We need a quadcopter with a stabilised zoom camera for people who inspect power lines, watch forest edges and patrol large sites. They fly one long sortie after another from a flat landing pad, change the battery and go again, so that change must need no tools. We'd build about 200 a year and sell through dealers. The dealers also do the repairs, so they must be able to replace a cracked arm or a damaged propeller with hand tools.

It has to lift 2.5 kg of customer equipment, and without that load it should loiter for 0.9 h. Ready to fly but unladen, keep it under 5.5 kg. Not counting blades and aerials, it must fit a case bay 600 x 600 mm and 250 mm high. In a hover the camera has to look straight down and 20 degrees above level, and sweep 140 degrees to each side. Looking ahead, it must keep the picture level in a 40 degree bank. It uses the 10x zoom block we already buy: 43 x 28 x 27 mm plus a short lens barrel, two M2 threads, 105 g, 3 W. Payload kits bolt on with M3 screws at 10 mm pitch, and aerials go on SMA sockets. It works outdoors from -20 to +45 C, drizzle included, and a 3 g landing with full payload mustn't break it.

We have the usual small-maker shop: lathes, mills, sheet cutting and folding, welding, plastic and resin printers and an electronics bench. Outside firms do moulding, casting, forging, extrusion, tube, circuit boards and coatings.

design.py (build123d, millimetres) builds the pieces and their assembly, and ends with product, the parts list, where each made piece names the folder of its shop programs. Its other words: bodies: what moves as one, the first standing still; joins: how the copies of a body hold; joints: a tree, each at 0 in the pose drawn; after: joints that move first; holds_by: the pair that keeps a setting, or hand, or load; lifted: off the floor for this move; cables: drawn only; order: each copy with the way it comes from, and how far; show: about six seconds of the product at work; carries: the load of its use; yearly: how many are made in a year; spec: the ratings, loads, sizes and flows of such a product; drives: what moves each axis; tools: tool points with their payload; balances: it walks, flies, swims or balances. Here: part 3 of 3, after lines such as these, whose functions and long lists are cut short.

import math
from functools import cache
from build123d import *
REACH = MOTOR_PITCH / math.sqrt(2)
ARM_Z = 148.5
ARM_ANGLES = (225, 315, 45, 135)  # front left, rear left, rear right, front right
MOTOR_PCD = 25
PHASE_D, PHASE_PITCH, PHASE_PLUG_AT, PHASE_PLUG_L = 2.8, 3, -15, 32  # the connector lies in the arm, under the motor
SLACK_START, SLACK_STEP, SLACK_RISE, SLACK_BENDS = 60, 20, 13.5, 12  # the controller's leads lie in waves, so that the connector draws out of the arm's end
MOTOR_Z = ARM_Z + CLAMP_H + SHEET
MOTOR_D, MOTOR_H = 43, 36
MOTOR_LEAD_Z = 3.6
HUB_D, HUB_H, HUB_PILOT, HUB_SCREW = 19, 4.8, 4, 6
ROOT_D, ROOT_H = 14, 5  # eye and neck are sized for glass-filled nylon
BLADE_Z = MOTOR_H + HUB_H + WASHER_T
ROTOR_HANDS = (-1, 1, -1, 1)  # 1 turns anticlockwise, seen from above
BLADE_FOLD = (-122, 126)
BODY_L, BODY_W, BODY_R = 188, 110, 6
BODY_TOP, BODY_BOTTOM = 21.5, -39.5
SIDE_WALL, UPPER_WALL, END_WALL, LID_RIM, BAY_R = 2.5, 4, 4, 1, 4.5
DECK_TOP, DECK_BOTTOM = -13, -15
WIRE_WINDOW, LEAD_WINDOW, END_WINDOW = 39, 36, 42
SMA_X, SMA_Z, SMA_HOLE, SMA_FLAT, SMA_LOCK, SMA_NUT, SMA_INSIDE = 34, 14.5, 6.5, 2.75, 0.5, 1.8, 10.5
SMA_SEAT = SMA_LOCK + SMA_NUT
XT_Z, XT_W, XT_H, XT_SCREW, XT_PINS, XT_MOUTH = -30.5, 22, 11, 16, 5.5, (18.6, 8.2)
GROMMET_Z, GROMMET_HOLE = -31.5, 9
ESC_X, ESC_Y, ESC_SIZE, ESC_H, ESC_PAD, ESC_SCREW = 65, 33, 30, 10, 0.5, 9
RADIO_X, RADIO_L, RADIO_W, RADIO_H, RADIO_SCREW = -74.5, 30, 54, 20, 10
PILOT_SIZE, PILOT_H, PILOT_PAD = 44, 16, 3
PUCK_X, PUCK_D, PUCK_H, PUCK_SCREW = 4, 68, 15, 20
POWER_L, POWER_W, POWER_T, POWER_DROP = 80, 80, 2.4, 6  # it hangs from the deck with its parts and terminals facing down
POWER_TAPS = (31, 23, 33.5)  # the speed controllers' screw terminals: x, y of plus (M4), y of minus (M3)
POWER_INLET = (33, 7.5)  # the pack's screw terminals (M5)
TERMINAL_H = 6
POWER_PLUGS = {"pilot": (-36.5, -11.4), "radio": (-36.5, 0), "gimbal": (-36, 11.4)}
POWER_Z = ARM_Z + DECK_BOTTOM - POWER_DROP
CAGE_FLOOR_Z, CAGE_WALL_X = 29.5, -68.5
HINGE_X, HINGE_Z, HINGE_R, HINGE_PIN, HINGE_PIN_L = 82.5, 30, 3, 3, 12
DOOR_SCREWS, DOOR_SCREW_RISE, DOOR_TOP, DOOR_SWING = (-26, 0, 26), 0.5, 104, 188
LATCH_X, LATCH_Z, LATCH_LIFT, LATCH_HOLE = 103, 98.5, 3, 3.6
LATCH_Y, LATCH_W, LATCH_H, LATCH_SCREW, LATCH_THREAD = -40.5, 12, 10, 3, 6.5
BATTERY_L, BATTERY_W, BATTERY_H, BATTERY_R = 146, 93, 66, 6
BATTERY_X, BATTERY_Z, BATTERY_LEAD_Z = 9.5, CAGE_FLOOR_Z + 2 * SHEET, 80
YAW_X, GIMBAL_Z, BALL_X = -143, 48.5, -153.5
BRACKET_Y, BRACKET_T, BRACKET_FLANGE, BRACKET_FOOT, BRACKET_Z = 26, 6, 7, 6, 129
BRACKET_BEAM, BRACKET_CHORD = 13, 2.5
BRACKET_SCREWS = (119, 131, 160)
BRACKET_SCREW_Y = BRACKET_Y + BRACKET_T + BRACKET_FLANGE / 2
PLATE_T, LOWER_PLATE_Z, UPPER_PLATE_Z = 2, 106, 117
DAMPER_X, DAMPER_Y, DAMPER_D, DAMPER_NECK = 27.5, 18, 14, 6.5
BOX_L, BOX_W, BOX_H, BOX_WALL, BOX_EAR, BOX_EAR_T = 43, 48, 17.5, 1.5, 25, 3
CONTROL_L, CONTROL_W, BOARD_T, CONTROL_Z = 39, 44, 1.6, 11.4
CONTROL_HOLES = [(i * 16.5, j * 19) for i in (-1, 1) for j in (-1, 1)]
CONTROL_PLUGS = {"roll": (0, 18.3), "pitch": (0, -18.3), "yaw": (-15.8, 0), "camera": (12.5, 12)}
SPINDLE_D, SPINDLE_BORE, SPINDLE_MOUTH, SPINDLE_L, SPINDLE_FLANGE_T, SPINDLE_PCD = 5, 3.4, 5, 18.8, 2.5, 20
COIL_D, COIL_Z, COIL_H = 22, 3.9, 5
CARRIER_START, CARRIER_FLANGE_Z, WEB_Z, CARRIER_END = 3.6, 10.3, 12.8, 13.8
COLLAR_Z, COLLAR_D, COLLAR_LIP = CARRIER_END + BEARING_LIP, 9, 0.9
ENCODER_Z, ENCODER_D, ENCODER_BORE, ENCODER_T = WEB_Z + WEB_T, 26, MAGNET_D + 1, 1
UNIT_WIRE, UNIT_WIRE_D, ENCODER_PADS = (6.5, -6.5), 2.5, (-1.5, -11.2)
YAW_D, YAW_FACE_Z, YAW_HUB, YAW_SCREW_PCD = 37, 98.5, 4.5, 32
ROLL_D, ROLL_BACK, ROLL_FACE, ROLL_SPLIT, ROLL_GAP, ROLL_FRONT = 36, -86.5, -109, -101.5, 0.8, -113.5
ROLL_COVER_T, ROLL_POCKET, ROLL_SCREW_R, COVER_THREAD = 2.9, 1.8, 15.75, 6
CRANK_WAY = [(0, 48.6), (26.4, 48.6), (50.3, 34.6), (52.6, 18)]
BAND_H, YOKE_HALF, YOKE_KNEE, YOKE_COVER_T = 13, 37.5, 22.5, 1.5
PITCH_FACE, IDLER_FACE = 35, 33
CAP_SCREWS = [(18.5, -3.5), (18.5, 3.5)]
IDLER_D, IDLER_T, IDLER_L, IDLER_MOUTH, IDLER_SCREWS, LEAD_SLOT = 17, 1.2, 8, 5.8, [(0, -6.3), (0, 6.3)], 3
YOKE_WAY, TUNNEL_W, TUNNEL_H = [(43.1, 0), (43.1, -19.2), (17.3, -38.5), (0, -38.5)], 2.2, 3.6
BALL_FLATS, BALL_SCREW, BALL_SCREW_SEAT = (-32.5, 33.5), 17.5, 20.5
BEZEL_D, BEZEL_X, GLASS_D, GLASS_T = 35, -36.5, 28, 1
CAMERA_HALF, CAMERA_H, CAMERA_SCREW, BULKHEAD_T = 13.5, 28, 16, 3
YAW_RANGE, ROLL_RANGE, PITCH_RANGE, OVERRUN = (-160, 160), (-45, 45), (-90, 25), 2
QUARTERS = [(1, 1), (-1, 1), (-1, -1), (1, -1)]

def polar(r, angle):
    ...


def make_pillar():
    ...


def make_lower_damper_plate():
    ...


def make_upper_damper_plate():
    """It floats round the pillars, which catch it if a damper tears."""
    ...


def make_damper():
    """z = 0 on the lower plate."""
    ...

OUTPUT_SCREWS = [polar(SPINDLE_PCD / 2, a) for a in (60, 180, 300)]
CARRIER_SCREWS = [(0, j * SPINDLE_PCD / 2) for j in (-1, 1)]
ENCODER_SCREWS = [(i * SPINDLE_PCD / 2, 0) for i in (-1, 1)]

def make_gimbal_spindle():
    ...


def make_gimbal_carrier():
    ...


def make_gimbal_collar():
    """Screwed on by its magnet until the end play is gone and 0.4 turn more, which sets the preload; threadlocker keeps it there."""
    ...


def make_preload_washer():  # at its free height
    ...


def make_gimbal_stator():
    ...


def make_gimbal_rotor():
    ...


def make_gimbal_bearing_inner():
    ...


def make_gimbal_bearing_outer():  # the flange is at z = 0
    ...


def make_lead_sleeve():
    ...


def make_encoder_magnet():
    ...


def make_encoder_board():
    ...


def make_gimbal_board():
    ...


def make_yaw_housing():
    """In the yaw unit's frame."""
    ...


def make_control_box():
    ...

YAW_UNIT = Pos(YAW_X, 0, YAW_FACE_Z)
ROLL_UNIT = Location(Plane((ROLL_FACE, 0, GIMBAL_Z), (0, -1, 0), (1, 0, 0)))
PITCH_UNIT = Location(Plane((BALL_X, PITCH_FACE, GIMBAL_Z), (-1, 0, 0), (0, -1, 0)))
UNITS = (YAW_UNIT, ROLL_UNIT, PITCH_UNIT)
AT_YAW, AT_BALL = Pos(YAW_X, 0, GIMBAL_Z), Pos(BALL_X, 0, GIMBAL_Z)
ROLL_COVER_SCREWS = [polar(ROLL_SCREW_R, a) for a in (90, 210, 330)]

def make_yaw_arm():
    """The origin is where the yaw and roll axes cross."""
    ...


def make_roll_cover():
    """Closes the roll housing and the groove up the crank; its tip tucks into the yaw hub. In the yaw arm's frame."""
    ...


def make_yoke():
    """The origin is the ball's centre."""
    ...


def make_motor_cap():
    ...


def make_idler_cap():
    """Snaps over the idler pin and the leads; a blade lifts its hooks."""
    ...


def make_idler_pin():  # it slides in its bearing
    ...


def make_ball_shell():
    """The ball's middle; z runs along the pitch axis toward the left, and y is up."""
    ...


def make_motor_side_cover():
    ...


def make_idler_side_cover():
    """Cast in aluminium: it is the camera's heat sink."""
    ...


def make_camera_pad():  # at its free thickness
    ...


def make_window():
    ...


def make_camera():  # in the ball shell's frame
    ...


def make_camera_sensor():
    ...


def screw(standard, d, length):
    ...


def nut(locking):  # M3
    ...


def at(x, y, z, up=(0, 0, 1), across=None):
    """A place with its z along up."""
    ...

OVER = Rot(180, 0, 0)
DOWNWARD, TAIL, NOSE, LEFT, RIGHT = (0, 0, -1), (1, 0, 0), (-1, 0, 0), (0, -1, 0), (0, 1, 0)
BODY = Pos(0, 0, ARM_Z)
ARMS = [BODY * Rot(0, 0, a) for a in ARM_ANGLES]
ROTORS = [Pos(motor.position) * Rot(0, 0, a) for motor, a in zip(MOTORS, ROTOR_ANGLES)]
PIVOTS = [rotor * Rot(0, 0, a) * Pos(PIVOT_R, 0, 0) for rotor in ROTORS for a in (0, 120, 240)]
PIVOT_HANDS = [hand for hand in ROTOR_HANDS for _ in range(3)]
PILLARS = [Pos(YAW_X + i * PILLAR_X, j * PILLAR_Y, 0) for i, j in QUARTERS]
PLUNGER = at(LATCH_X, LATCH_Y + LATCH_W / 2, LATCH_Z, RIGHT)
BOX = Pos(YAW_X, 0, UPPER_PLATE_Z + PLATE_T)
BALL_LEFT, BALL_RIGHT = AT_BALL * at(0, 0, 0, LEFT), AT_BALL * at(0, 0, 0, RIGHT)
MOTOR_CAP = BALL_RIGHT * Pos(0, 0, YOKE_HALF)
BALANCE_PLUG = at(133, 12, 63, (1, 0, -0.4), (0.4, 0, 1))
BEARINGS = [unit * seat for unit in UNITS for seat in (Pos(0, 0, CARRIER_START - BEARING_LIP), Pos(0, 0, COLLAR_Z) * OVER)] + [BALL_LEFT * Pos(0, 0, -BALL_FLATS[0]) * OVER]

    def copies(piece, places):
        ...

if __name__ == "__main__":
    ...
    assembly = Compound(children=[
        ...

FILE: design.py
        *copies(screw("ISO4762", 3, 10), [at(-BODY_L / 2 - BRACKET_FOOT, j * BRACKET_SCREW_Y, z, NOSE) for j in (-1, 1) for z in BRACKET_SCREWS]),  # Bracket screw
        *copies(make_pillar(), [pillar * Pos(0, 0, LOWER_PLATE_Z + PLATE_T) for pillar in PILLARS]),  # Pillar
        *copies(screw("ISO4762", 3, 30), [pillar * Pos(0, 0, LOWER_PLATE_Z) * OVER for pillar in PILLARS]),  # Pillar bolt
        *copies(nut(True), [pillar * Pos(0, 0, BRACKET_Z + BRACKET_CHORD) for pillar in PILLARS]),  # Pillar nut
        Pos(YAW_X, 0, LOWER_PLATE_Z) * make_lower_damper_plate(),  # Lower damper plate-1
        Pos(YAW_X, 0, UPPER_PLATE_Z) * make_upper_damper_plate(),  # Upper damper plate-1
        *copies(make_damper(), [Pos(YAW_X + i * DAMPER_X, j * DAMPER_Y, LOWER_PLATE_Z + PLATE_T) for i, j in QUARTERS]),  # Damper
        BOX * make_control_box(),  # Control box-1
        *copies(screw("ISO7045", 2, 5), [BOX * Pos(i * BOX_EAR, 0, BOX_EAR_T) for i in (-1, 1)]),  # Box screw
        BOX * Pos(0, 0, CONTROL_Z + BOARD_T) * OVER * make_gimbal_board(),  # Gimbal board-1
        *copies(screw("TAPPING", 1.7, 5), [BOX * Pos(x, y, CONTROL_Z) * OVER for x, y in CONTROL_HOLES]),  # Gimbal board screw
        YAW_UNIT * make_yaw_housing(),  # Yaw housing-1
        *copies(screw("TAPPING", 2.2, 6.5), [BOX * Pos(*polar(YAW_SCREW_PCD / 2, a), 0) for a in range(45, 360, 90)]),  # Yaw housing screw
        *copies(make_gimbal_spindle(), UNITS),  # Gimbal spindle
        *copies(make_gimbal_carrier(), UNITS),  # Gimbal carrier
        *copies(make_lead_sleeve(), [unit * Pos(*UNIT_WIRE, CARRIER_FLANGE_Z) for unit in UNITS]),  # Lead sleeve
        *copies(make_gimbal_stator(), [unit * Pos(0, 0, COIL_Z) for unit in UNITS]),  # Gimbal stator
        *copies(make_gimbal_rotor(), [unit * Pos(0, 0, 1) for unit in UNITS]),  # Gimbal rotor
        *copies(make_gimbal_bearing_outer(), BEARINGS),  # Gimbal bearing outer
        *copies(make_gimbal_bearing_inner(), BEARINGS),  # Gimbal bearing inner
        *copies(make_preload_washer(), [unit * Pos(0, 0, SPINDLE_FLANGE_T) for unit in UNITS]),  # Preload washer
        *copies(make_gimbal_collar(), [unit * Pos(0, 0, COLLAR_Z) for unit in UNITS]),  # Gimbal collar
        *copies(make_encoder_magnet(), [unit * Pos(0, 0, COLLAR_Z + COLLAR_LIP) for unit in UNITS]),  # Encoder magnet
        *copies(make_encoder_board(), [unit * Pos(0, 0, ENCODER_Z) for unit in UNITS]),  # Encoder board
        *copies(screw("ISO10642", 2, 4), [unit * Pos(x, y, ENCODER_Z) for unit in UNITS for x, y in CARRIER_SCREWS]),  # Carrier screw
        *copies(screw("ISO7045", 2, 5), [unit * Pos(x, y, ENCODER_Z + ENCODER_T) for unit in UNITS for x, y in ENCODER_SCREWS]),  # Encoder screw
        *copies(screw("ISO10642", 2, 6), [unit * Pos(x, y, 1 - YAW_HUB) * OVER for unit in UNITS[:2] for x, y in OUTPUT_SCREWS]),  # Spindle screw
        *copies(screw("ISO10642", 2, 6), [MOTOR_CAP * Pos(-x, y, YOKE_COVER_T) for x, y in OUTPUT_SCREWS[::2]]),  # Spindle screw
        AT_YAW * make_yaw_arm(),  # Yaw arm-1
        AT_YAW * make_roll_cover(),  # Roll cover-1
        *copies(screw("ISO7045", 2, 5), [ROLL_UNIT * Pos(x, y, ROLL_BACK - ROLL_COVER_T + 1 - ROLL_FACE) for x, y in ROLL_COVER_SCREWS]),  # Roll cover screw
        AT_BALL * make_yoke(),  # Yoke-1
        MOTOR_CAP * make_motor_cap(),  # Motor cap-1
        *copies(screw("TAPPING", 1.7, 5), [MOTOR_CAP * Pos(x, y, YOKE_COVER_T) for x, y in CAP_SCREWS]),  # Cap screw
        BALL_LEFT * Pos(0, 0, YOKE_HALF) * make_idler_cap(),  # Idler cap-1
        BALL_LEFT * Pos(0, 0, YOKE_HALF) * OVER * make_idler_pin(),  # Idler pin-1
        *copies(screw("TAPPING", 1.7, 4), [BALL_LEFT * Pos(x, y, YOKE_HALF) for x, y in IDLER_SCREWS]),  # Idler screw
        BALL_LEFT * make_ball_shell(),  # Ball shell-1
        BALL_RIGHT * make_motor_side_cover(),  # Motor side cover-1
        BALL_LEFT * make_idler_side_cover(),  # Idler side cover-1
        *copies(screw("TAPPING", 2.2, 6.5), [side * Pos(i * BALL_SCREW, j * BALL_SCREW, BALL_SCREW_SEAT) for side in (BALL_LEFT, BALL_RIGHT) for i, j in QUARTERS]),  # Ball screw
        AT_BALL * at(BEZEL_X + GLASS_T + 0.3, 0, 0, NOSE) * make_window(),  # Camera window-1
        BALL_LEFT * make_camera(),  # Zoom camera-1
        BALL_LEFT * Pos(0, 0, CAMERA_HALF) * make_camera_pad(),  # Camera pad-1
        *copies(screw("ISO7045", 2, 6), [BALL_LEFT * Pos(i * CAMERA_SCREW, 0, CAMERA_HALF + BULKHEAD_T) for i in (-1, 1)]),  # Camera screw
        AT_BALL * Pos(0, 0, -CAMERA_H / 2) * OVER * make_camera_sensor(),  # Camera inertial sensor-1
    ])


# ================================================================ leads
def lead(d, finish, corners, body="frame", bend=3.15):
    """A lead through corner points, bent to a radius of so many diameters. A name among the corners is the body of those that follow."""
    points = []
    for corner in corners:
        if isinstance(corner, str):
            body = corner
        else:
            points.append((body, Vector(corner)))
    ways = [(b[1] - a[1]).normalized() for a, b in zip(points, points[1:])]
    through = [(*points[0], ways[0])]
    for (body, corner), before, after in zip(points[1:], ways, ways[1:]):
        half, radius = math.radians(before.get_angle(after)) / 2, bend * d
        if half < 0.02:
            through.append((body, corner, after))
            continue
        tangent = radius * math.tan(half)
        if (corner - before * tangent - through[-1][1]).length > 0.3:
            through.append((body, corner - before * tangent, before))
        if half > 0.5:
            through.append((body, corner + (after - before).normalized() * radius * (1 / math.cos(half) - 1), (before + after).normalized()))
        through.append((body, corner + after * tangent, after))
    through.append((*points[-1], ways[-1]))
    return {"d": d, "finish": finish, "through": [[body, [round(v, 2) for v in point], [round(v, 3) for v in way]] for body, point, way in through]}


def placed(place, corners):
    return [c if isinstance(c, str) else (place * Pos(c)).position for c in corners]


BLACK, RED = "black rubber", "#e2402c plastic"
BOARD_FACE, TERMINAL_Z, TAP_Z, ESC_FACE = POWER_Z - POWER_T - ARM_Z, -18, -22, ESC_X - ESC_SIZE / 2
PILOT_Z, PILOT_FACE, RADIO_FACE = DECK_TOP + PILOT_PAD + PILOT_H / 2 + 2, PILOT_SIZE / 2 - 2, RADIO_X + RADIO_L / 2


def phase_leads():
    waves = [(SLACK_START, 0), *((SLACK_START + (k + 0.5) * SLACK_STEP, (-1) ** k * SLACK_RISE) for k in range(SLACK_BENDS)), (SLACK_START + SLACK_BENDS * SLACK_STEP, 0)]
    for arm, angle in zip(ARMS, ARM_ANGLES):
        i, j = (math.copysign(1, v) for v in polar(1, angle))
        for across in (-PHASE_PITCH, 0, PHASE_PITCH):
            top, y, plug = MOTOR_Z + MOTOR_LEAD_Z - ARM_Z, 38.5 + across * i * j * math.sqrt(2), REACH + PHASE_PLUG_AT
            motor = [(REACH + 13, top), (REACH + 41, top), (REACH + 41, 0), (plug + PHASE_PLUG_L / 2, 0)]
            yield lead(PHASE_D, BLACK, placed(arm, [(r, across, z) for r, z in motor]))
            way = [(plug - PHASE_PLUG_L / 2, 0), *waves[::-1], (WIRE_WINDOW - 3, 0), (WIRE_WINDOW - 3, TERMINAL_Z)]
            yield lead(PHASE_D, BLACK, placed(arm, [(r, across, z) for r, z in way]) + placed(BODY, [(i * 38.5, j * y, TERMINAL_Z), (i * ESC_FACE, j * y, TERMINAL_Z)]))


def body_leads():
    tap, lug = POWER_TAPS[0], BOARD_FACE - TERMINAL_H
    for i, j in QUARTERS:
        for y, finish in zip(POWER_TAPS[1:], (RED, BLACK)):
            yield lead(3.5, finish, placed(BODY, [(i * x, j * y, z) for x, z in ((tap, lug - 1.75), (40, lug - 1.75), (ESC_FACE, TAP_Z))]))
        yield lead(1.5, "white plastic", placed(BODY, [(i * x, j * y, z) for x, y, z in (
            (57, ESC_Y - ESC_SIZE / 2, TERMINAL_Z), (57, 7.5, TERMINAL_Z), (32, 7.5, TERMINAL_Z), (32, 7.5, PILOT_Z), (PILOT_FACE, 7.5, PILOT_Z))]))
        over = [(i * SMA_X, j * (BODY_W / 2 - SMA_INSIDE)), (i * SMA_X, j * 42.5), (i * 54.5, j * 22)] + ([(-62, j * 22)] if i < 0 else [(54.5, j * 12), (-62, j * 12)])
        yield lead(1.2, BLACK, placed(BODY, [(x, y, SMA_Z) for x, y in over] + [(*over[-1], DECK_TOP + RADIO_H - 1)]))
    for j, finish in ((-1, RED), (1, BLACK)):
        inside = [(BODY_L / 2 - 12, j * XT_PINS, XT_Z), (76, j * XT_PINS, XT_Z), (62, 0, XT_Z - 3 * j), (44, -j * POWER_INLET[1], lug - 2.5), (POWER_INLET[0], -j * POWER_INLET[1], lug - 2.5)]
        yield lead(5, finish, placed(BODY, inside))
        loop = [(BATTERY_X + BATTERY_L / 2, BATTERY_LEAD_Z), (104, BATTERY_LEAD_Z), (136, 56), (157, 62), (169, 88), (160, 110), (143, ARM_Z + XT_Z), (BODY_L / 2 + 29.5, ARM_Z + XT_Z)]
        yield lead(5, finish, [(x, j * XT_PINS, z - (5 if j > 0 and k < 2 else 0)) for k, (x, z) in enumerate(loop)], bend=4)
    yield lead(3, BLACK, [(BATTERY_X + BATTERY_L / 2, 12, 80), (91, 12, 80), (106, 12, 48), (121, 12, 67.8), BALANCE_PLUG.position])
    edge, riser, mouth = -POWER_L / 2, -POWER_L / 2 - 6.5, BOARD_FACE - 2
    y = -POWER_PLUGS["pilot"][1]
    yield lead(2, RED, placed(BODY, [(edge, y, mouth), (riser, y, mouth), (riser, y, PILOT_Z), (-36, 2.5, PILOT_Z), (-PILOT_FACE, 2.5, PILOT_Z)]))
    y = -POWER_PLUGS["radio"][1]
    yield lead(2, RED, placed(BODY, [(edge, y, mouth), (riser, y, mouth), (riser, y, -5), (RADIO_FACE, y, -5)]))
    yield lead(1.5, "white plastic", placed(BODY, [(RADIO_FACE, -2.5, PILOT_Z), (-PILOT_FACE, -2.5, PILOT_Z)]))
    spare = [(PUCK_X, 10), (80, 10), (80, -9.5), (50, -9.5), (35, PILOT_Z), (PILOT_FACE, PILOT_Z)]  # the lid lifts off before the puck is unplugged
    yield lead(3, BLACK, placed(BODY, [(x, 0, z) for x, z in [(PUCK_X, BODY_TOP), *spare]]))
    plug = BOX.position.Z + CONTROL_Z - 1.3 - ARM_Z
    nose = [(-78, GROMMET_Z), (-102, GROMMET_Z), (-111, plug), (YAW_X + CONTROL_L / 2 - 1, plug)]
    y = -POWER_PLUGS["gimbal"][1]
    yield lead(2.5, BLACK, placed(BODY, [(edge, y, mouth + 1), (-50, y, mouth + 1)] + [(x, -1.3, z) for x, z in nose]))
    yield lead(2.5, BLACK, placed(BODY, [(RADIO_FACE, 4, -7), (-51.5, 4, -7), (-51.5, 4, GROMMET_Z)] + [(x, 1.3, z) for x, z in nose]))

def gimbal_leads():
    board_z, run = BOX.position.Z + CONTROL_Z - GIMBAL_Z, 122 - GIMBAL_Z
    pads = (*ENCODER_PADS, ENCODER_Z + ENCODER_T)

    # spare length, so that the control box lifts off before they are unplugged
    spare = {"roll": [(-11, -18.3), (-11, 9), (0, 9)], "pitch": [(17.5, 18.3), (17.5, -17.5), (4, -17.5), (0, -9)], "camera": [(16.5, 12), (7.5, 12), (7.5, 0)], "yaw": [(-15.8, -13), (-7, -15)]}

    def from_plug(name, z=run):
        x, y = CONTROL_PLUGS[name]
        return placed(AT_YAW, [(x, -y, board_z), (x, -y, z), *((*corner, z) for corner in spare[name])])

    def to_roll(name, x, y):
        """x, y: its place in the yaw spindle's bore. In the crank's groove the leads lie side by side."""
        return from_plug(name) + placed(AT_YAW, [(x, y, run), "yaw arm", (x, 1.5 * y, CRANK_WAY[0][1]), (6, 2 * y, CRANK_WAY[0][1])] + [(u, 2 * y, z) for u, z in CRANK_WAY[1:]])

    def to_ball(name, x, y, z):
        turn = ROLL_FACE - YAW_X + SPINDLE_L + 1.9
        return to_roll(name, x, y) + placed(AT_YAW, [(CRANK_WAY[-1][0], 2 * y, 12), (turn, 2 * y, 7.5), (turn, y, z)]) + placed(AT_BALL, ["yoke"] + [(*c, z) for c in YOKE_WAY])

    axis_d, camera_d, apart = 1.2, 1.3, 0.65  # six and eight cores of 32 AWG, each 0.38 across
    yield lead(axis_d, BLACK, from_plug("yaw", run + 1.4) + placed(YAW_UNIT, [(*ENCODER_PADS, run + 1.4 + GIMBAL_Z - YAW_FACE_Z), pads]))
    yield lead(axis_d, BLACK, to_roll("roll", 0.35, apart) + placed(ROLL_UNIT, [pads]))
    yield lead(camera_d, BLACK, to_ball("camera", -0.75, 0, -apart) + placed(AT_BALL, ["ball", (0, -CAMERA_HALF, -apart)]))
    yield lead(axis_d, BLACK, to_ball("pitch", 0.35, -apart, apart) + placed(AT_BALL, ["ball", (0, -23, apart), (0, -23, 23), (0, 15, 23)]) + placed(PITCH_UNIT, [(*ENCODER_PADS, PITCH_FACE - 15), pads]))
    for unit, body in zip(UNITS, ("frame", "yaw arm", "ball")):
        loop = pads[2] + 2.7
        yield lead(0.8, RED, placed(unit, [(*UNIT_WIRE, COIL_Z + COIL_H), (*UNIT_WIRE, loop), (0, -8.1, loop), (0, -8.1, pads[2])]), body)
    yield lead(1, BLACK, placed(AT_BALL, [(x, 0, -CAMERA_H / 2 - drop) for x, drop in ((5, 1), (5, 5), (12, 5), (12, 0))]), "ball")


# ================================================================ product
def named(piece, *numbers):
    return [f"{piece}-{n}" for n in numbers]


def run(piece, count, group=0):
    """The copies of one of several like sets."""
    return named(piece, *range(group * count + 1, (group + 1) * count + 1))


def made(material, finish, *names):
    return {name: {"folder": name.lower().replace(" ", "_"), "material": material, **({"finish": finish} if finish else {})} for name in names}


def bought(name, what, finish=None, material=None, grams=None, **more):
    given = {"finish": finish, "material": material, "grams": grams}
    return {name: {"bought": what, **{k: v for k, v in given.items() if v}, **more}}


def tapped(d, pitch, points, z0, z1, male=False):
    return [{"male": male, "d": d, "pitch": pitch, "from": [x, y, z0], "to": [x, y, z1]} for x, y in points]


def put(what, way=None, travel=30):
    step = {"put": [what] if isinstance(what, str) else what}
    return {**step, "from": [round(v, 4) for v in way], "travel": travel} if way else step


def group(name, *steps):
    return {"group": name, "steps": list(steps)}


ALUMINIUM, HARD_ALUMINIUM, CAST_ALUMINIUM = "aluminium 6061-T6", "aluminium 7075-T6", "aluminium A356"
VIOLET, CHARCOAL, NYLON, STEEL = "#77717c anodised aluminium", "#36373c plastic", "#25272d plastic", "stainless steel 304"
MOTOR = "brushless outrunner motor 3515, 400 rpm/V, 900 W, 0.55 N m rated, 1.0 N m peak"
GIMBAL_MOTOR = "frameless gimbal motor 2205, 15 ohm, 12 V, 0.025 N m rated, 0.05 N m peak"
MOTOR_PARTS = [("Motor base", 1), ("Motor stator", 1), ("Motor bearing outer", 2), ("Motor rotor", 1), ("Motor bell", 1), ("Motor bearing inner", 2)]
BLACK_SCREWS = ("Spindle screw", "Cap screw", "Ball screw", "Roll cover screw")
CORNERS = ("front left", "rear left", "rear right", "front right")
UPWARD = (0, 0, 1)
BLADES = [f"{'Anticlockwise' if hand > 0 else 'Clockwise'} blade-{PIVOT_HANDS[:k + 1].count(hand)}" for k, hand in enumerate(PIVOT_HANDS)]


def unit_fixed(k):
    return [f"{piece}-{k + 1}" for piece in ("Gimbal carrier", "Lead sleeve", "Gimbal stator", "Encoder board")] + [c for piece in ("Gimbal bearing outer", "Carrier screw", "Encoder screw") for c in run(piece, 2, k)]


def unit_turning(k):
    return [f"{piece}-{k + 1}" for piece in ("Gimbal spindle", "Gimbal rotor", "Preload washer", "Gimbal collar", "Encoder magnet")] + run("Gimbal bearing inner", 2, k)


def unit_steps(k):
    """An axis unit is built aside, goes into its housing from the output side, and is screwed from behind."""
    n, back = k + 1, Plane(UNITS[k]).z_dir
    bearing = [named("Gimbal bearing outer", m) + named("Gimbal bearing inner", m) for m in (2 * k + 1, 2 * k + 2)]
    return [group(f"axis unit {n}", put(f"Gimbal carrier-{n}"), put(f"Lead sleeve-{n}", back), put(f"Gimbal stator-{n}", -back), put(bearing[0], -back), put(bearing[1], back),
                  group(f"spindle {n}", put(f"Gimbal spindle-{n}"), put(f"Gimbal rotor-{n}", back), put(f"Preload washer-{n}", back)), put(f"@spindle {n}", -back),
                  group(f"collar {n}", put(f"Gimbal collar-{n}"), put(f"Encoder magnet-{n}", back)), put(f"@collar {n}", back)),
            put(f"@axis unit {n}", -back), put(run("Carrier screw", 2, k), back), put(f"Encoder board-{n}", back), put(run("Encoder screw", 2, k), back)]


def mount_steps(k):
    n = k + 1
    inner, outer, *lower = run("Tube clamp", 4, k)
    return [put(f"Phase connector-{n}", (*polar(1, ARM_ANGLES[k]), 0), 100), group(f"keyed clamp {n}", put(outer), put(f"Arm dowel-{n + 4}", UPWARD)),
            put(f"@keyed clamp {n}", UPWARD), put(inner, UPWARD), put(lower, DOWNWARD),
            group(f"motor {n}", put(f"Motor plate-{n}"), put([c for piece, count in MOTOR_PARTS for c in run(piece, count, k)], UPWARD), put(run("Motor screw", 4, k), DOWNWARD)),
            put(f"@motor {n}", UPWARD),
            group(f"leg {n}", put(f"Leg plate-{n}"), put(f"Leg socket-{n}", DOWNWARD), put(run("Leg screw", 4, k), UPWARD), put(f"Leg tube-{n}", DOWNWARD), put(f"Foot-{n}", DOWNWARD)),
            put(f"@leg {n}", DOWNWARD), put(run("Mount bolt", 4, k), UPWARD, 60), put(run("Mount nut", 4, k), DOWNWARD), put(f"End plug-{n}", (*polar(1, ARM_ANGLES[k]), 0))]


def propeller_steps(k):
    """The three blades are matched to 0.02 g, and the propeller is balanced on a mandrel before it is fitted."""
    n, washers = k + 1, run("Friction washer", 6, k)
    return [group(f"propeller {n}", put(f"Propeller hub-{n}"), put(run("Pivot bush", 3, k), UPWARD), put(washers[::2], UPWARD), put(BLADES[3 * k:3 * k + 3], UPWARD), put(washers[1::2], UPWARD),
                  put(run("Pivot spring", 3, k), UPWARD), put(f"Hub plate-{n}", UPWARD), put(run("Dome washer", 3, k), UPWARD), put(run("Pivot bolt", 3, k), UPWARD), put(run("Pivot nut", 3, k), DOWNWARD)),
            put(f"@propeller {n}", UPWARD), put(run("Hub screw", 2, k), UPWARD)]


product = {
    "name": "1MT quadcopter drone with gimbal camera",
    "yearly": 200,
    "pieces": {
        **made(ALUMINIUM, VIOLET, "Body", "Left rail", "Right rail"),
        **made(ALUMINIUM, "#2c2d31 anodised aluminium", "Lid", "Floor", "Corner patch", "Left cage side", "Right cage side", "Cage floor", "Cage front", "Door"),
        **made(ALUMINIUM, "#453f4e anodised aluminium", "Tube clamp", "Leg socket", "Left nose bracket", "Right nose bracket"),
        **made(ALUMINIUM, "#1f2024 anodised aluminium", "Motor plate", "Leg plate", "Lower damper plate", "Upper damper plate"),
        **made(HARD_ALUMINIUM, "#1f2024 anodised aluminium", "Propeller hub"),
        **made(ALUMINIUM, None, "Hub plate", "Pillar", "Latch block", "Door hinge", "Gimbal carrier", "Gimbal collar"),
        **made(HARD_ALUMINIUM, None, "Gimbal spindle", "Idler pin"),
        **made("stainless steel 303", None, "Pivot bush"),
        **made("PA6-GF30", "#45474f plastic", "Clockwise blade", "Anticlockwise blade"),
        **made("rubber EPDM", BLACK, "Foot", "End plug"),
        **made("PA12", NYLON, "Vent grille", "Control box", "Yaw housing", "Roll cover", "Yoke", "Motor cap", "Idler cap", "Ball shell", "Motor side cover"),
        **made(CAST_ALUMINIUM, "#25272d paint", "Yaw arm", "Idler side cover"),
        **made("foam", BLACK, "Floor pad", "Top pad", "End pad", "Flight controller pad"),
        **made("FR4", None, "Power board", "Gimbal board", "Encoder board"),
        **bought("Arm tube", "roll-wrapped twill carbon fibre tube 25 x 23, cut to length, root end sanded to 25 h9, notched and drilled", CHARCOAL, "carbon fibre", 38),
        **bought("Leg tube", "roll-wrapped twill carbon fibre tube 18 x 16, cut to length", CHARCOAL, "carbon fibre", 10),
        **bought("Motor base", MOTOR, ALUMINIUM, ALUMINIUM, 18, threads=tapped(3, 0.5, [polar(MOTOR_PCD / 2, a) for a in range(45, 360, 90)], 0, 5.5)),
        **bought("Motor stator", MOTOR, "copper", "copper", 86),
        **bought("Motor rotor", MOTOR, "#17181c paint", "mild steel S235", 49),
        **bought("Motor bell", MOTOR, "#8d929b paint", ALUMINIUM, 16, threads=tapped(3, 0.5, [(0, -HUB_SCREW), (0, HUB_SCREW)], MOTOR_H, MOTOR_H - 6)),
        **bought("Motor bearing outer", MOTOR, STEEL, "bearing steel 100Cr6", 1.7),
        **bought("Motor bearing inner", MOTOR, STEEL, "bearing steel 100Cr6", 0.8),
        **bought("Gimbal stator", GIMBAL_MOTOR, "copper", "copper", 11),
        **bought("Gimbal rotor", GIMBAL_MOTOR, "blackened steel", "mild steel S235", 8),
        **bought("Gimbal bearing outer", "flanged ball bearing MF85ZZ 5 x 8 x 2.5", STEEL, "bearing steel 100Cr6", 0.3),
        **bought("Gimbal bearing inner", "flanged ball bearing MF85ZZ 5 x 8 x 2.5", STEEL, "bearing steel 100Cr6", 0.15),
        **bought("Encoder magnet", "encoder ring magnet 12 x 7 x 3.5, N42, magnetised across", "chrome", "neodymium", 2),
        **bought("Preload washer", "wave washer for miniature bearings 5.1 x 6.4, 0.08 thick, 0.7 high", STEEL, "stainless spring steel 301", 0.01, flexible=True),
        **bought("Camera pad", "thermal pad ring 24 x 9 x 1, 3 W/mK", "grey plastic", "silicone", 1),
        **bought("Zoom camera", "10x zoom camera block, 4 MP, with Ethernet video encoder, 12 V 3 W", "black plastic", "PC", 105, threads=tapped(2, 0.4, [(-CAMERA_SCREW, 0), (CAMERA_SCREW, 0)], CAMERA_HALF, CAMERA_HALF - 4)),
        **bought("Camera inertial sensor", "six-axis inertial sensor module, I2C, 3.3 V", "green plastic", "FR4", 0.6),
        **bought("Camera window", "coated glass window 28 x 1", "clear", "glass", 1.5),
        **bought("Damper", "silicone gimbal damper ball 14 x 9 with pull stem", BLACK, "silicone", 1.6),
        **bought("Grommet", "rubber grommet 6 x 9 x 4", BLACK, "rubber EPDM", 0.4),
        **bought("Thermal pad", "thermal pad 29 x 29 x 0.5, 3 W/mK", "grey plastic", "silicone", 1),
        **bought("Speed controller", "brushless speed controller 6S 60 A with heat sink", "black paint", ALUMINIUM, 28, threads=tapped(2.5, 0.45, [(i * ESC_SCREW, j * ESC_SCREW) for i, j in QUARTERS], 0, -5)),
        **bought("Flight controller", "autopilot with two inertial sensors, barometer and log card, 5 V 2.5 W", "#d9772b plastic", "PC", 42),
        **bought("Radio", "airborne video and control radio 5.1 to 5.8 GHz, 12 V 6 W, finned case", "grey paint", ALUMINIUM, 74, threads=tapped(2.5, 0.45, [(0, -RADIO_SCREW), (0, RADIO_SCREW)], 0, 5.5)),
        **bought("Satellite puck", "GNSS receiver with compass, 68 mm, CAN, 5 V 1 W", "#34363c plastic", "ASA", 60, threads=tapped(2.5, 0.45, [(-PUCK_SCREW, 0), (PUCK_SCREW, 0)], 0, 5.5)),
        **bought("Whip antenna", "hinged whip antenna 5.8 GHz, SMA", "#34363c plastic", "TPE", 16, threads=tapped(6.35, 0.706, [(0, 0)], SMA_SEAT, 8)),
        **bought("Coaxial socket", "SMA bulkhead jack 1/4-36 for a D hole", "brass C360", "brass C360", 3.5, threads=tapped(6.35, 0.706, [(0, 0)], -UPPER_WALL, 7.5, male=True)),
        **bought("Coaxial washer", "toothed lock washer 1/4, 6.5 x 10 x 0.5", "brass C360", "phosphor bronze", 0.15),
        **bought("Coaxial nut", "SMA nut 1/4-36", "brass C360", "brass C360", 0.4, threads=tapped(6.35, 0.706, [(0, 0)], 0, SMA_NUT)),
        **bought("Power socket", "XT90E-M panel connector, 90 A", "#2b2b2e plastic", "PA6", 12),
        **bought("Battery plug", "XT90-S anti-spark connector, 90 A", "#f0b323 plastic", "PA6", 14),
        **bought("Balance plug", "JST XH 7-way balance connector", "white plastic", "PA6", 1),
        **bought("Battery", "lithium-ion battery 6S4P 21.6 V 20 Ah 432 Wh of 21700 cells that give 45 A each, with protection and thermistor", "#0a84ea plastic", "PVC", 1780),
        **bought("Plunger sleeve", "sprung latch plunger M6, pin 3, bevelled and keyed against turning", STEEL, STEEL, 3, threads=tapped(6, 1, [(0, 0)], 0, 0.5 - LATCH_W, male=True)),
        **bought("Plunger pin", "sprung latch plunger M6, pin 3, bevelled and keyed against turning", STEEL, STEEL, 3),
        **bought("Friction washer", "acetal washer 6.1 x 12 x 0.5", "black plastic", "acetal (POM)", 0.06),
        **bought("Pivot spring", "wave spring washer 6.4 x 11.5, 0.1 thick, 0.8 high, 40 N/mm", STEEL, "stainless spring steel 301", 0.06, flexible=True),
        **bought("Dome washer", "domed washer 3.2 x 9 x 1", STEEL, STEEL, 0.3),
        **bought("Phase connector", "MT60 keyed three-pole connector pair, 60 A", "#f0b323 plastic", "PA6", 8),
        **bought("Pull ribbon", "polyester webbing 20 x 0.8, cut to length", BLACK, "fabric", 1.3),
        **bought("Lid gasket", "closed-cell EPDM sponge strip 1.8 x 1.5, self-adhesive, cut to length", BLACK, "foam", 0.3),
        **bought("Puck seal", "O-ring 50 x 1.5, EPDM", BLACK, "rubber EPDM", 0.35),
        **bought("Lead sleeve", "silicone sleeve 1.5 x 2.4, cut to length", "white plastic", "silicone", 0.01),
        **bought("Board spacer", "nylon spacer 3.2 x 6 x 6", "white plastic", "PA6", 0.15),
        **{name: {"bought": size, "material": STEEL, "finish": "blackened steel" if name in BLACK_SCREWS else STEEL} for size, names in {
            "ISO4762 M3x40": ["Mount bolt"], "ISO4762 M3x30": ["Pillar bolt"], "ISO4762 M3x18": ["Pivot bolt"], "ISO4762 M3x10": ["Hub screw", "Bracket screw"], "ISO4762 M3x6": ["Motor screw"],
            "ISO4762 M2.5x6": ["Leg screw", "Controller screw", "Radio screw", "Puck screw"], "ISO7380 M3x35": ["Root bolt"], "ISO7380 M3x16": ["Board screw"], "ISO7380 M3x6": ["Cage screw"],
            "ISO10642 M3x12": ["Rail screw"], "ISO10642 M3x6": ["Socket screw"], "ISO10642 M2x6": ["Lid screw", "Spindle screw"], "ISO10642 M2x4": ["Carrier screw"],
            "ISO7045 M2x6": ["Latch screw", "Door screw", "Camera screw"], "ISO7045 M2x5": ["Patch screw", "Encoder screw", "Roll cover screw", "Box screw"],
            "TAPPING 2.2x6.5": ["Yaw housing screw", "Ball screw"], "TAPPING 1.7x5": ["Gimbal board screw", "Cap screw"], "TAPPING 1.7x4": ["Idler screw"],
            "ISO2338 2x5": ["Arm dowel"], "ISO2338 3x12": ["Hinge pin"],
            "ISO4032 M3": ["Root nut", "Mount nut"], "ISO10511 M3": ["Pivot nut", "Pillar nut", "Board nut"]}.items() for name in names},
    },
    "bodies": {
        "frame": ["Body-1"],
        **{f"{corner} rotor": [f"{piece}-{k + 1}" for piece in ("Motor rotor", "Motor bell", "Propeller hub", "Hub plate")] + [
            c for piece, count in (("Motor bearing inner", 2), ("Hub screw", 2), ("Pivot bush", 3), ("Pivot bolt", 3), ("Pivot nut", 3), ("Friction washer", 6), ("Pivot spring", 3), ("Dome washer", 3)) for c in run(piece, count, k)] for k, corner in enumerate(CORNERS)},
        **{f"blade {k + 1}": [name] for k, name in enumerate(BLADES)},
        "yaw arm": ["Yaw arm-1", "Roll cover-1", *run("Roll cover screw", 3), *run("Spindle screw", 3), *unit_turning(0), *unit_fixed(1)],
        "yoke": ["Yoke-1", "Motor cap-1", "Idler cap-1", "Idler pin-1", "Gimbal bearing inner-7", *run("Idler screw", 2), *run("Cap screw", 2), *named("Spindle screw", 4, 5, 6, 7, 8), *unit_turning(1), *unit_turning(2)],
        "ball": ["Ball shell-1", "Motor side cover-1", "Idler side cover-1", "Camera window-1", "Zoom camera-1", "Camera pad-1", "Camera inertial sensor-1", "Gimbal bearing outer-7", *run("Ball screw", 8), *run("Camera screw", 2), *unit_fixed(2)],
        "door": ["Door-1", "Door hinge-1", "Latch block-1", "Plunger sleeve-1", "End pad-2", *run("Hinge pin", 2), *run("Door screw", 3), *run("Latch screw", 2)],
        "plunger": ["Plunger pin-1"],
    },
    # The tube clamps grip the arms by their through bolts. Screws in metal and plain nuts take medium threadlocker.
    "joins": [
        *[[f"{a}-{n}", f"{b}-{n}", how] for a, b, how in (("End plug", "Arm tube", "press"), ("Leg tube", "Leg socket", "glue"), ("Foot", "Leg tube", "glue")) for n in range(1, 5)],
        *[[pin, seat, "press"] for pin, seat in zip(run("Arm dowel", 8) + run("Hinge pin", 2), ["Body-1"] * 4 + named("Tube clamp", 2, 6, 10, 14) + ["Door hinge-1"] * 2)],
        *[[f"{a}-{n}", f"{b}-{n}", how] for n in (1, 2, 3) for a, b, how in (
            ("Gimbal stator", "Gimbal carrier", "glue"), ("Lead sleeve", "Gimbal carrier", "glue"), ("Gimbal rotor", "Gimbal spindle", "glue"), ("Encoder magnet", "Gimbal collar", "glue"),
            ("Gimbal collar", "Gimbal spindle", "glue"))],  # threadlocker on the collar
        # The outer rings are bonded and the inner rings slide, so that no press goes through the balls and they keep their clearance
        *[[ring, f"Gimbal carrier-{k + 1}", "glue"] for k in range(3) for ring in run("Gimbal bearing outer", 2, k)],
        *[[damper, plate, "snap"] for damper in run("Damper", 4) for plate in ("Lower damper plate-1", "Upper damper plate-1")],  # pulled through their holes
        *[[a, b, "glue"] for a, b in (
            ("Lid gasket-1", "Body-1"), ("Pull ribbon-1", "Battery-1"), ("Vent grille-1", "Body-1"), ("Vent grille-2", "Body-1"), ("Flight controller pad-1", "Body-1"), ("Flight controller-1", "Flight controller pad-1"),
            ("Cage floor-1", "Left cage side-1"), ("Cage floor-1", "Right cage side-1"), ("Cage front-1", "Left cage side-1"), ("Cage front-1", "Right cage side-1"),
            ("Floor pad-1", "Cage floor-1"), ("Floor pad-2", "Cage floor-1"), ("Top pad-1", "Floor-1"), ("End pad-1", "Cage front-1"), ("End pad-2", "Door-1"),
            ("Gimbal bearing outer-7", "Idler side cover-1"), ("Camera pad-1", "Zoom camera-1"), ("Camera window-1", "Ball shell-1"), ("Camera inertial sensor-1", "Zoom camera-1"))],
        ["Idler cap-1", "Yoke-1", "snap"], ["Grommet-1", "Body-1", "snap"],
        ["Battery plug-1", "Power socket-1", "press"],  # its sprung contacts hold it, and it pulls out by hand
    ],
    "joints": [
        *[{"name": f"{corner} rotor", "type": "hinge", "on": "frame", "moves": f"{corner} rotor", "at": list(rotor.position), "axis": [0, 0, hand]} for corner, rotor, hand in zip(CORNERS, ROTORS, ROTOR_HANDS)],
        *[{"name": f"blade {k + 1} fold", "type": "hinge", "on": f"{CORNERS[k // 3]} rotor", "moves": f"blade {k + 1}", "at": list((pivot * Pos(0, 0, BLADE_Z + ROOT_H / 2)).position), "axis": [0, 0, hand],
           "range": list(BLADE_FOLD), "holds_by": [f"Friction washer-{2 * k + 2}", BLADES[k]]} for k, (pivot, hand) in enumerate(zip(PIVOTS, PIVOT_HANDS))],
        {"name": "gimbal yaw", "type": "hinge", "on": "frame", "moves": "yaw arm", "at": list(YAW_UNIT.position), "axis": [0, 0, 1], "range": list(YAW_RANGE)},
        {"name": "gimbal roll", "type": "hinge", "on": "yaw arm", "moves": "yoke", "at": list(ROLL_UNIT.position), "axis": [1, 0, 0], "range": list(ROLL_RANGE)},
        {"name": "gimbal pitch", "type": "hinge", "on": "yoke", "moves": "ball", "at": list(AT_BALL.position), "axis": [0, 1, 0], "range": list(PITCH_RANGE)},
        # On the ground the open door comes to rest on its latch block, just past level; the aircraft is lifted only to swing it further
        {"name": "door", "type": "hinge", "on": "frame", "moves": "door", "at": [HINGE_X, 0, HINGE_Z], "axis": [0, 1, 0], "range": [0, DOOR_SWING], "lifted": True,
         "after": {"latch": LATCH_LIFT}, "holds_by": ["Plunger pin-1", "Left cage side-1"]},
        {"name": "latch", "type": "slide", "on": "door", "moves": "plunger", "at": list(PLUNGER.position), "axis": [0, 1, 0], "range": [0, LATCH_LIFT], "holds_by": ["Plunger pin-1", "Plunger sleeve-1"]},
    ],
    "drives": [
        *[{"joint": f"{corner} rotor", "by": [f"Motor stator-{k + 1}", f"Motor rotor-{k + 1}"], "rated": 0.55, "peak": 1.0, "speed": 45000} for k, corner in enumerate(CORNERS)],
        *[{"joint": f"gimbal {axis}", "by": [f"Gimbal stator-{k + 1}", f"Gimbal rotor-{k + 1}"], "rated": 0.025, "peak": 0.05, "speed": 90} for k, axis in enumerate(("yaw", "roll", "pitch"))],
    ],
    "carries": [{"on": ["Left rail-1", "Right rail-1"], "newtons": 25}],
    "tools": [{"on": "Cage floor-1", "at": [4, 0, CAGE_FLOOR_Z], "payload_kg": 2.5}, {"on": "Camera window-1", "at": [BALL_X + BEZEL_X + 0.3, 0, GIMBAL_Z], "payload_kg": 0}],
    "balances": True,
    # Supply rails
    #   Pack, 18 to 25.2 V, 90 A without end and 168 A for 3 s, after which the flight controller folds the throttle back to 90 A; hovering at 7.7 kg takes 52 to 62 A:
    #     battery, XT90-S plug, panel socket, 10 AWG leads with ring lugs, power board (4 oz copper, six shunts, screw terminals)
    #   5 V, 2.5 A: power board U2 behind a fuse of its own, for the flight controller (J3, with the voltage and current signals) and through it the puck
    #   12 V, 2 A: power board U1 behind a fuse of its own, for the radio alone (J4, 0.5 A)
    #   12 V, 5 A: power board U4 behind a fuse of its own, for the gimbal board alone (J5, 2.8 A with all three motors at their peak; contacts of 3 A)
    #   3.3 V, 0.15 A: gimbal board U5, for its processor, the three encoders and the camera's inertial sensor
    # Loads
    #   Each rotor motor, 20 A in its phases hovering at 7.7 kg and 42 A peak for 42 N of thrust: a 60 A speed controller on 14 AWG leads with ring lugs,
    #     three 16 AWG phases through the arm with an MT60 connector, a signal lead to the flight controller
    #   Each gimbal motor, 0.8 A peak, and its encoder: a bridge and an input of the gimbal board, by one six-core lead through the hollow spindles
    #   Camera and its inertial sensor: a lead from the gimbal board through the spindles and the idler pin; its single Ethernet pair goes on to the radio
    #   Whips and spare coaxial sockets: a coaxial lead each from the radio; the radio and the puck: a serial and a CAN lead to the flight controller
    #   There are no brakes. The pilot's kill command stops the motors, and pulling the plug cuts every rail
    # Signal, 12 V and 5 V leads have several cores and are drawn as one. Those in the gimbal are bundles of 32 AWG whose contacts go into their plugs after threading
    "cables": [*phase_leads(), *body_leads(), *gimbal_leads()],
    "order": [
        put("Body-1"),
        *[{"put": named("Coaxial socket", n, n + 2), "path": [[0, 12 * j, 0], [0, 0, 30]]} for n, j in ((1, 1), (2, -1))],
        *[put(what, way) for k, way in enumerate((LEFT, RIGHT)) for what in (named("Coaxial washer", k + 1, k + 3), named("Coaxial nut", k + 1, k + 3), f"Vent grille-{k + 1}", run("Corner patch", 2, k), run("Patch screw", 2, k))],
        put("Power socket-1", TAIL), put(run("Socket screw", 2), TAIL), put("Grommet-1", NOSE), put(run("Arm dowel", 4), DOWNWARD),
        *[put(f"Arm tube-{k + 1}", (*polar(1, angle), 0), 70) for k, angle in enumerate(ARM_ANGLES)],
        put(named("Tube clamp", 17, 18, 19, 20), UPWARD), put(run("Root bolt", 8), UPWARD, 50), put(run("Root nut", 8), DOWNWARD),
        put(run("Thermal pad", 4), DOWNWARD), put(run("Speed controller", 4), DOWNWARD), put(run("Controller screw", 8), UPWARD, 50),
        group("power board", put("Power board-1"), put(run("Board screw", 4), DOWNWARD, 40), put(run("Board spacer", 4), UPWARD)), put("@power board", DOWNWARD, 40), put(run("Board nut", 4), UPWARD, 40),
        put("Radio-1", UPWARD, 40), put(run("Radio screw", 2), DOWNWARD, 40), put("Flight controller pad-1", UPWARD, 40), put("Flight controller-1", UPWARD, 40),
        *[step for k in range(4) for step in mount_steps(k)],
        put("Left nose bracket-1", NOSE), put("Right nose bracket-1", NOSE), put(run("Bracket screw", 6), NOSE, 90),
        group("gimbal mount", put("Yaw housing-1"), *unit_steps(0),
              group("dampers", put("Lower damper plate-1"), put(run("Damper", 4), UPWARD), put("Upper damper plate-1", UPWARD)), put("@dampers", UPWARD), put(run("Yaw housing screw", 4), UPWARD),
              put(run("Pillar", 4), UPWARD)),
        # An open spanner holds each pillar's nut from outside while its bolt is turned
        put("@gimbal mount", NOSE, 100), put(named("Pillar nut", 1, 2), RIGHT), put(named("Pillar nut", 3, 4), LEFT), put(run("Pillar bolt", 4), DOWNWARD, 40),
        group("yaw arm", put("Yaw arm-1"), *unit_steps(1)),
        put("@yaw arm", DOWNWARD, 20), put(run("Spindle screw", 3), DOWNWARD, 20), put("Yoke-1", NOSE), put(run("Spindle screw", 3, 1), NOSE, 80),
        group("ball", put("Ball shell-1"),
              group("camera", put("Zoom camera-1"), put("Camera inertial sensor-1", DOWNWARD)), put("@camera", RIGHT, 40), put(run("Camera screw", 2), LEFT), put("Camera pad-1", LEFT), put("Camera window-1", NOSE),
              group("motor side", put("Motor side cover-1"), *unit_steps(2)), put("@motor side", RIGHT), put(run("Ball screw", 4, 1), RIGHT),
              put("Idler side cover-1", LEFT), put(run("Ball screw", 4), LEFT), put(["Gimbal bearing outer-7", "Gimbal bearing inner-7"], LEFT)),
        # The ball's leads pass along the cheek's slot, then through the pin and the spindles; the caps, the cover and the box close over them
        put("@ball", NOSE, 80), put("Idler pin-1", LEFT), put(run("Idler screw", 2), LEFT), put("Motor cap-1", RIGHT), put(named("Spindle screw", 7, 8), RIGHT), put(run("Cap screw", 2), RIGHT),
        put("Idler cap-1", LEFT), put("Roll cover-1", TAIL, 45), put(run("Roll cover screw", 3), TAIL),
        group("control box", put("Control box-1"), put("Gimbal board-1", DOWNWARD), put(run("Gimbal board screw", 4), DOWNWARD)), put("@control box", UPWARD, 60), put(run("Box screw", 2), UPWARD, 60),
        # Floor and lid close the bays once every lead is plugged in or screwed to its terminal
        group("floor", put("Floor-1"), put("Top pad-1", DOWNWARD)), {"put": ["@floor"], "path": [[0, 0, -5], [20, 0, 0], [0, 0, -30]]},
        group("lid", put("Satellite puck-1"), put("Puck seal-1", DOWNWARD), put("Lid-1", DOWNWARD), put(run("Puck screw", 2), DOWNWARD)), put("Lid gasket-1", UPWARD), put("@lid", UPWARD), put(run("Lid screw", 6), UPWARD),
        group("cage", put("Left cage side-1"), put("Left rail-1", LEFT), put(run("Cage screw", 4), RIGHT), put("Cage floor-1", RIGHT), put("Cage front-1", RIGHT),
              group("hinge", put("Door hinge-1"), put("Hinge pin-1", LEFT), put("Hinge pin-2", RIGHT)), put("@hinge", RIGHT),
              put(run("Floor pad", 2), UPWARD, 90), put("End pad-1", TAIL, 160),
              group("right side", put("Right cage side-1"), put("Right rail-1", RIGHT), put(run("Cage screw", 4, 1), LEFT)), put("@right side", RIGHT)),
        put("@cage", DOWNWARD),
        *[{"put": named("Rail screw", *numbers), "path": [[0, 0, -25], [30 * i, 0, 0]]} for numbers, i in (((1, 4), 1), ((2, 3), -1))],
        put("Whip antenna-1", LEFT), put("Whip antenna-2", RIGHT),
        *[step for k in range(4) for step in propeller_steps(k)],
        group("pack", put("Battery-1"), put("Pull ribbon-1", UPWARD, 60)), put("@pack", TAIL, 170),
        group("door", put("Door-1"), put("Latch block-1", TAIL), put(run("Latch screw", 2), NOSE), put("End pad-2", NOSE)), put("@door", TAIL), put(run("Door screw", 3), TAIL),
        put(["Plunger sleeve-1", "Plunger pin-1"], RIGHT, 20), put("Battery plug-1", TAIL), put("Balance plug-1", TAIL),
    ],
    "show": [{"move": {**{f"{corner} rotor": 720 * (k + 1) for corner in CORNERS}, "gimbal yaw": yaw, "gimbal roll": roll, "gimbal pitch": pitch}, "seconds": 1.3, "steady": True}
             for k, (yaw, roll, pitch) in enumerate(((0, 0, -90), (110, 0, -35), (-110, 25, -35), (0, -30, 20), (0, 0, 0)))],
    # The run time is that at loitering speed without payload; hovering, it is 0.7 h.
    "spec": {"grams": 4900, "volts": 21.6, "run_hours": 0.9, "use": "outdoor", "celsius": [-20, 45]},
}
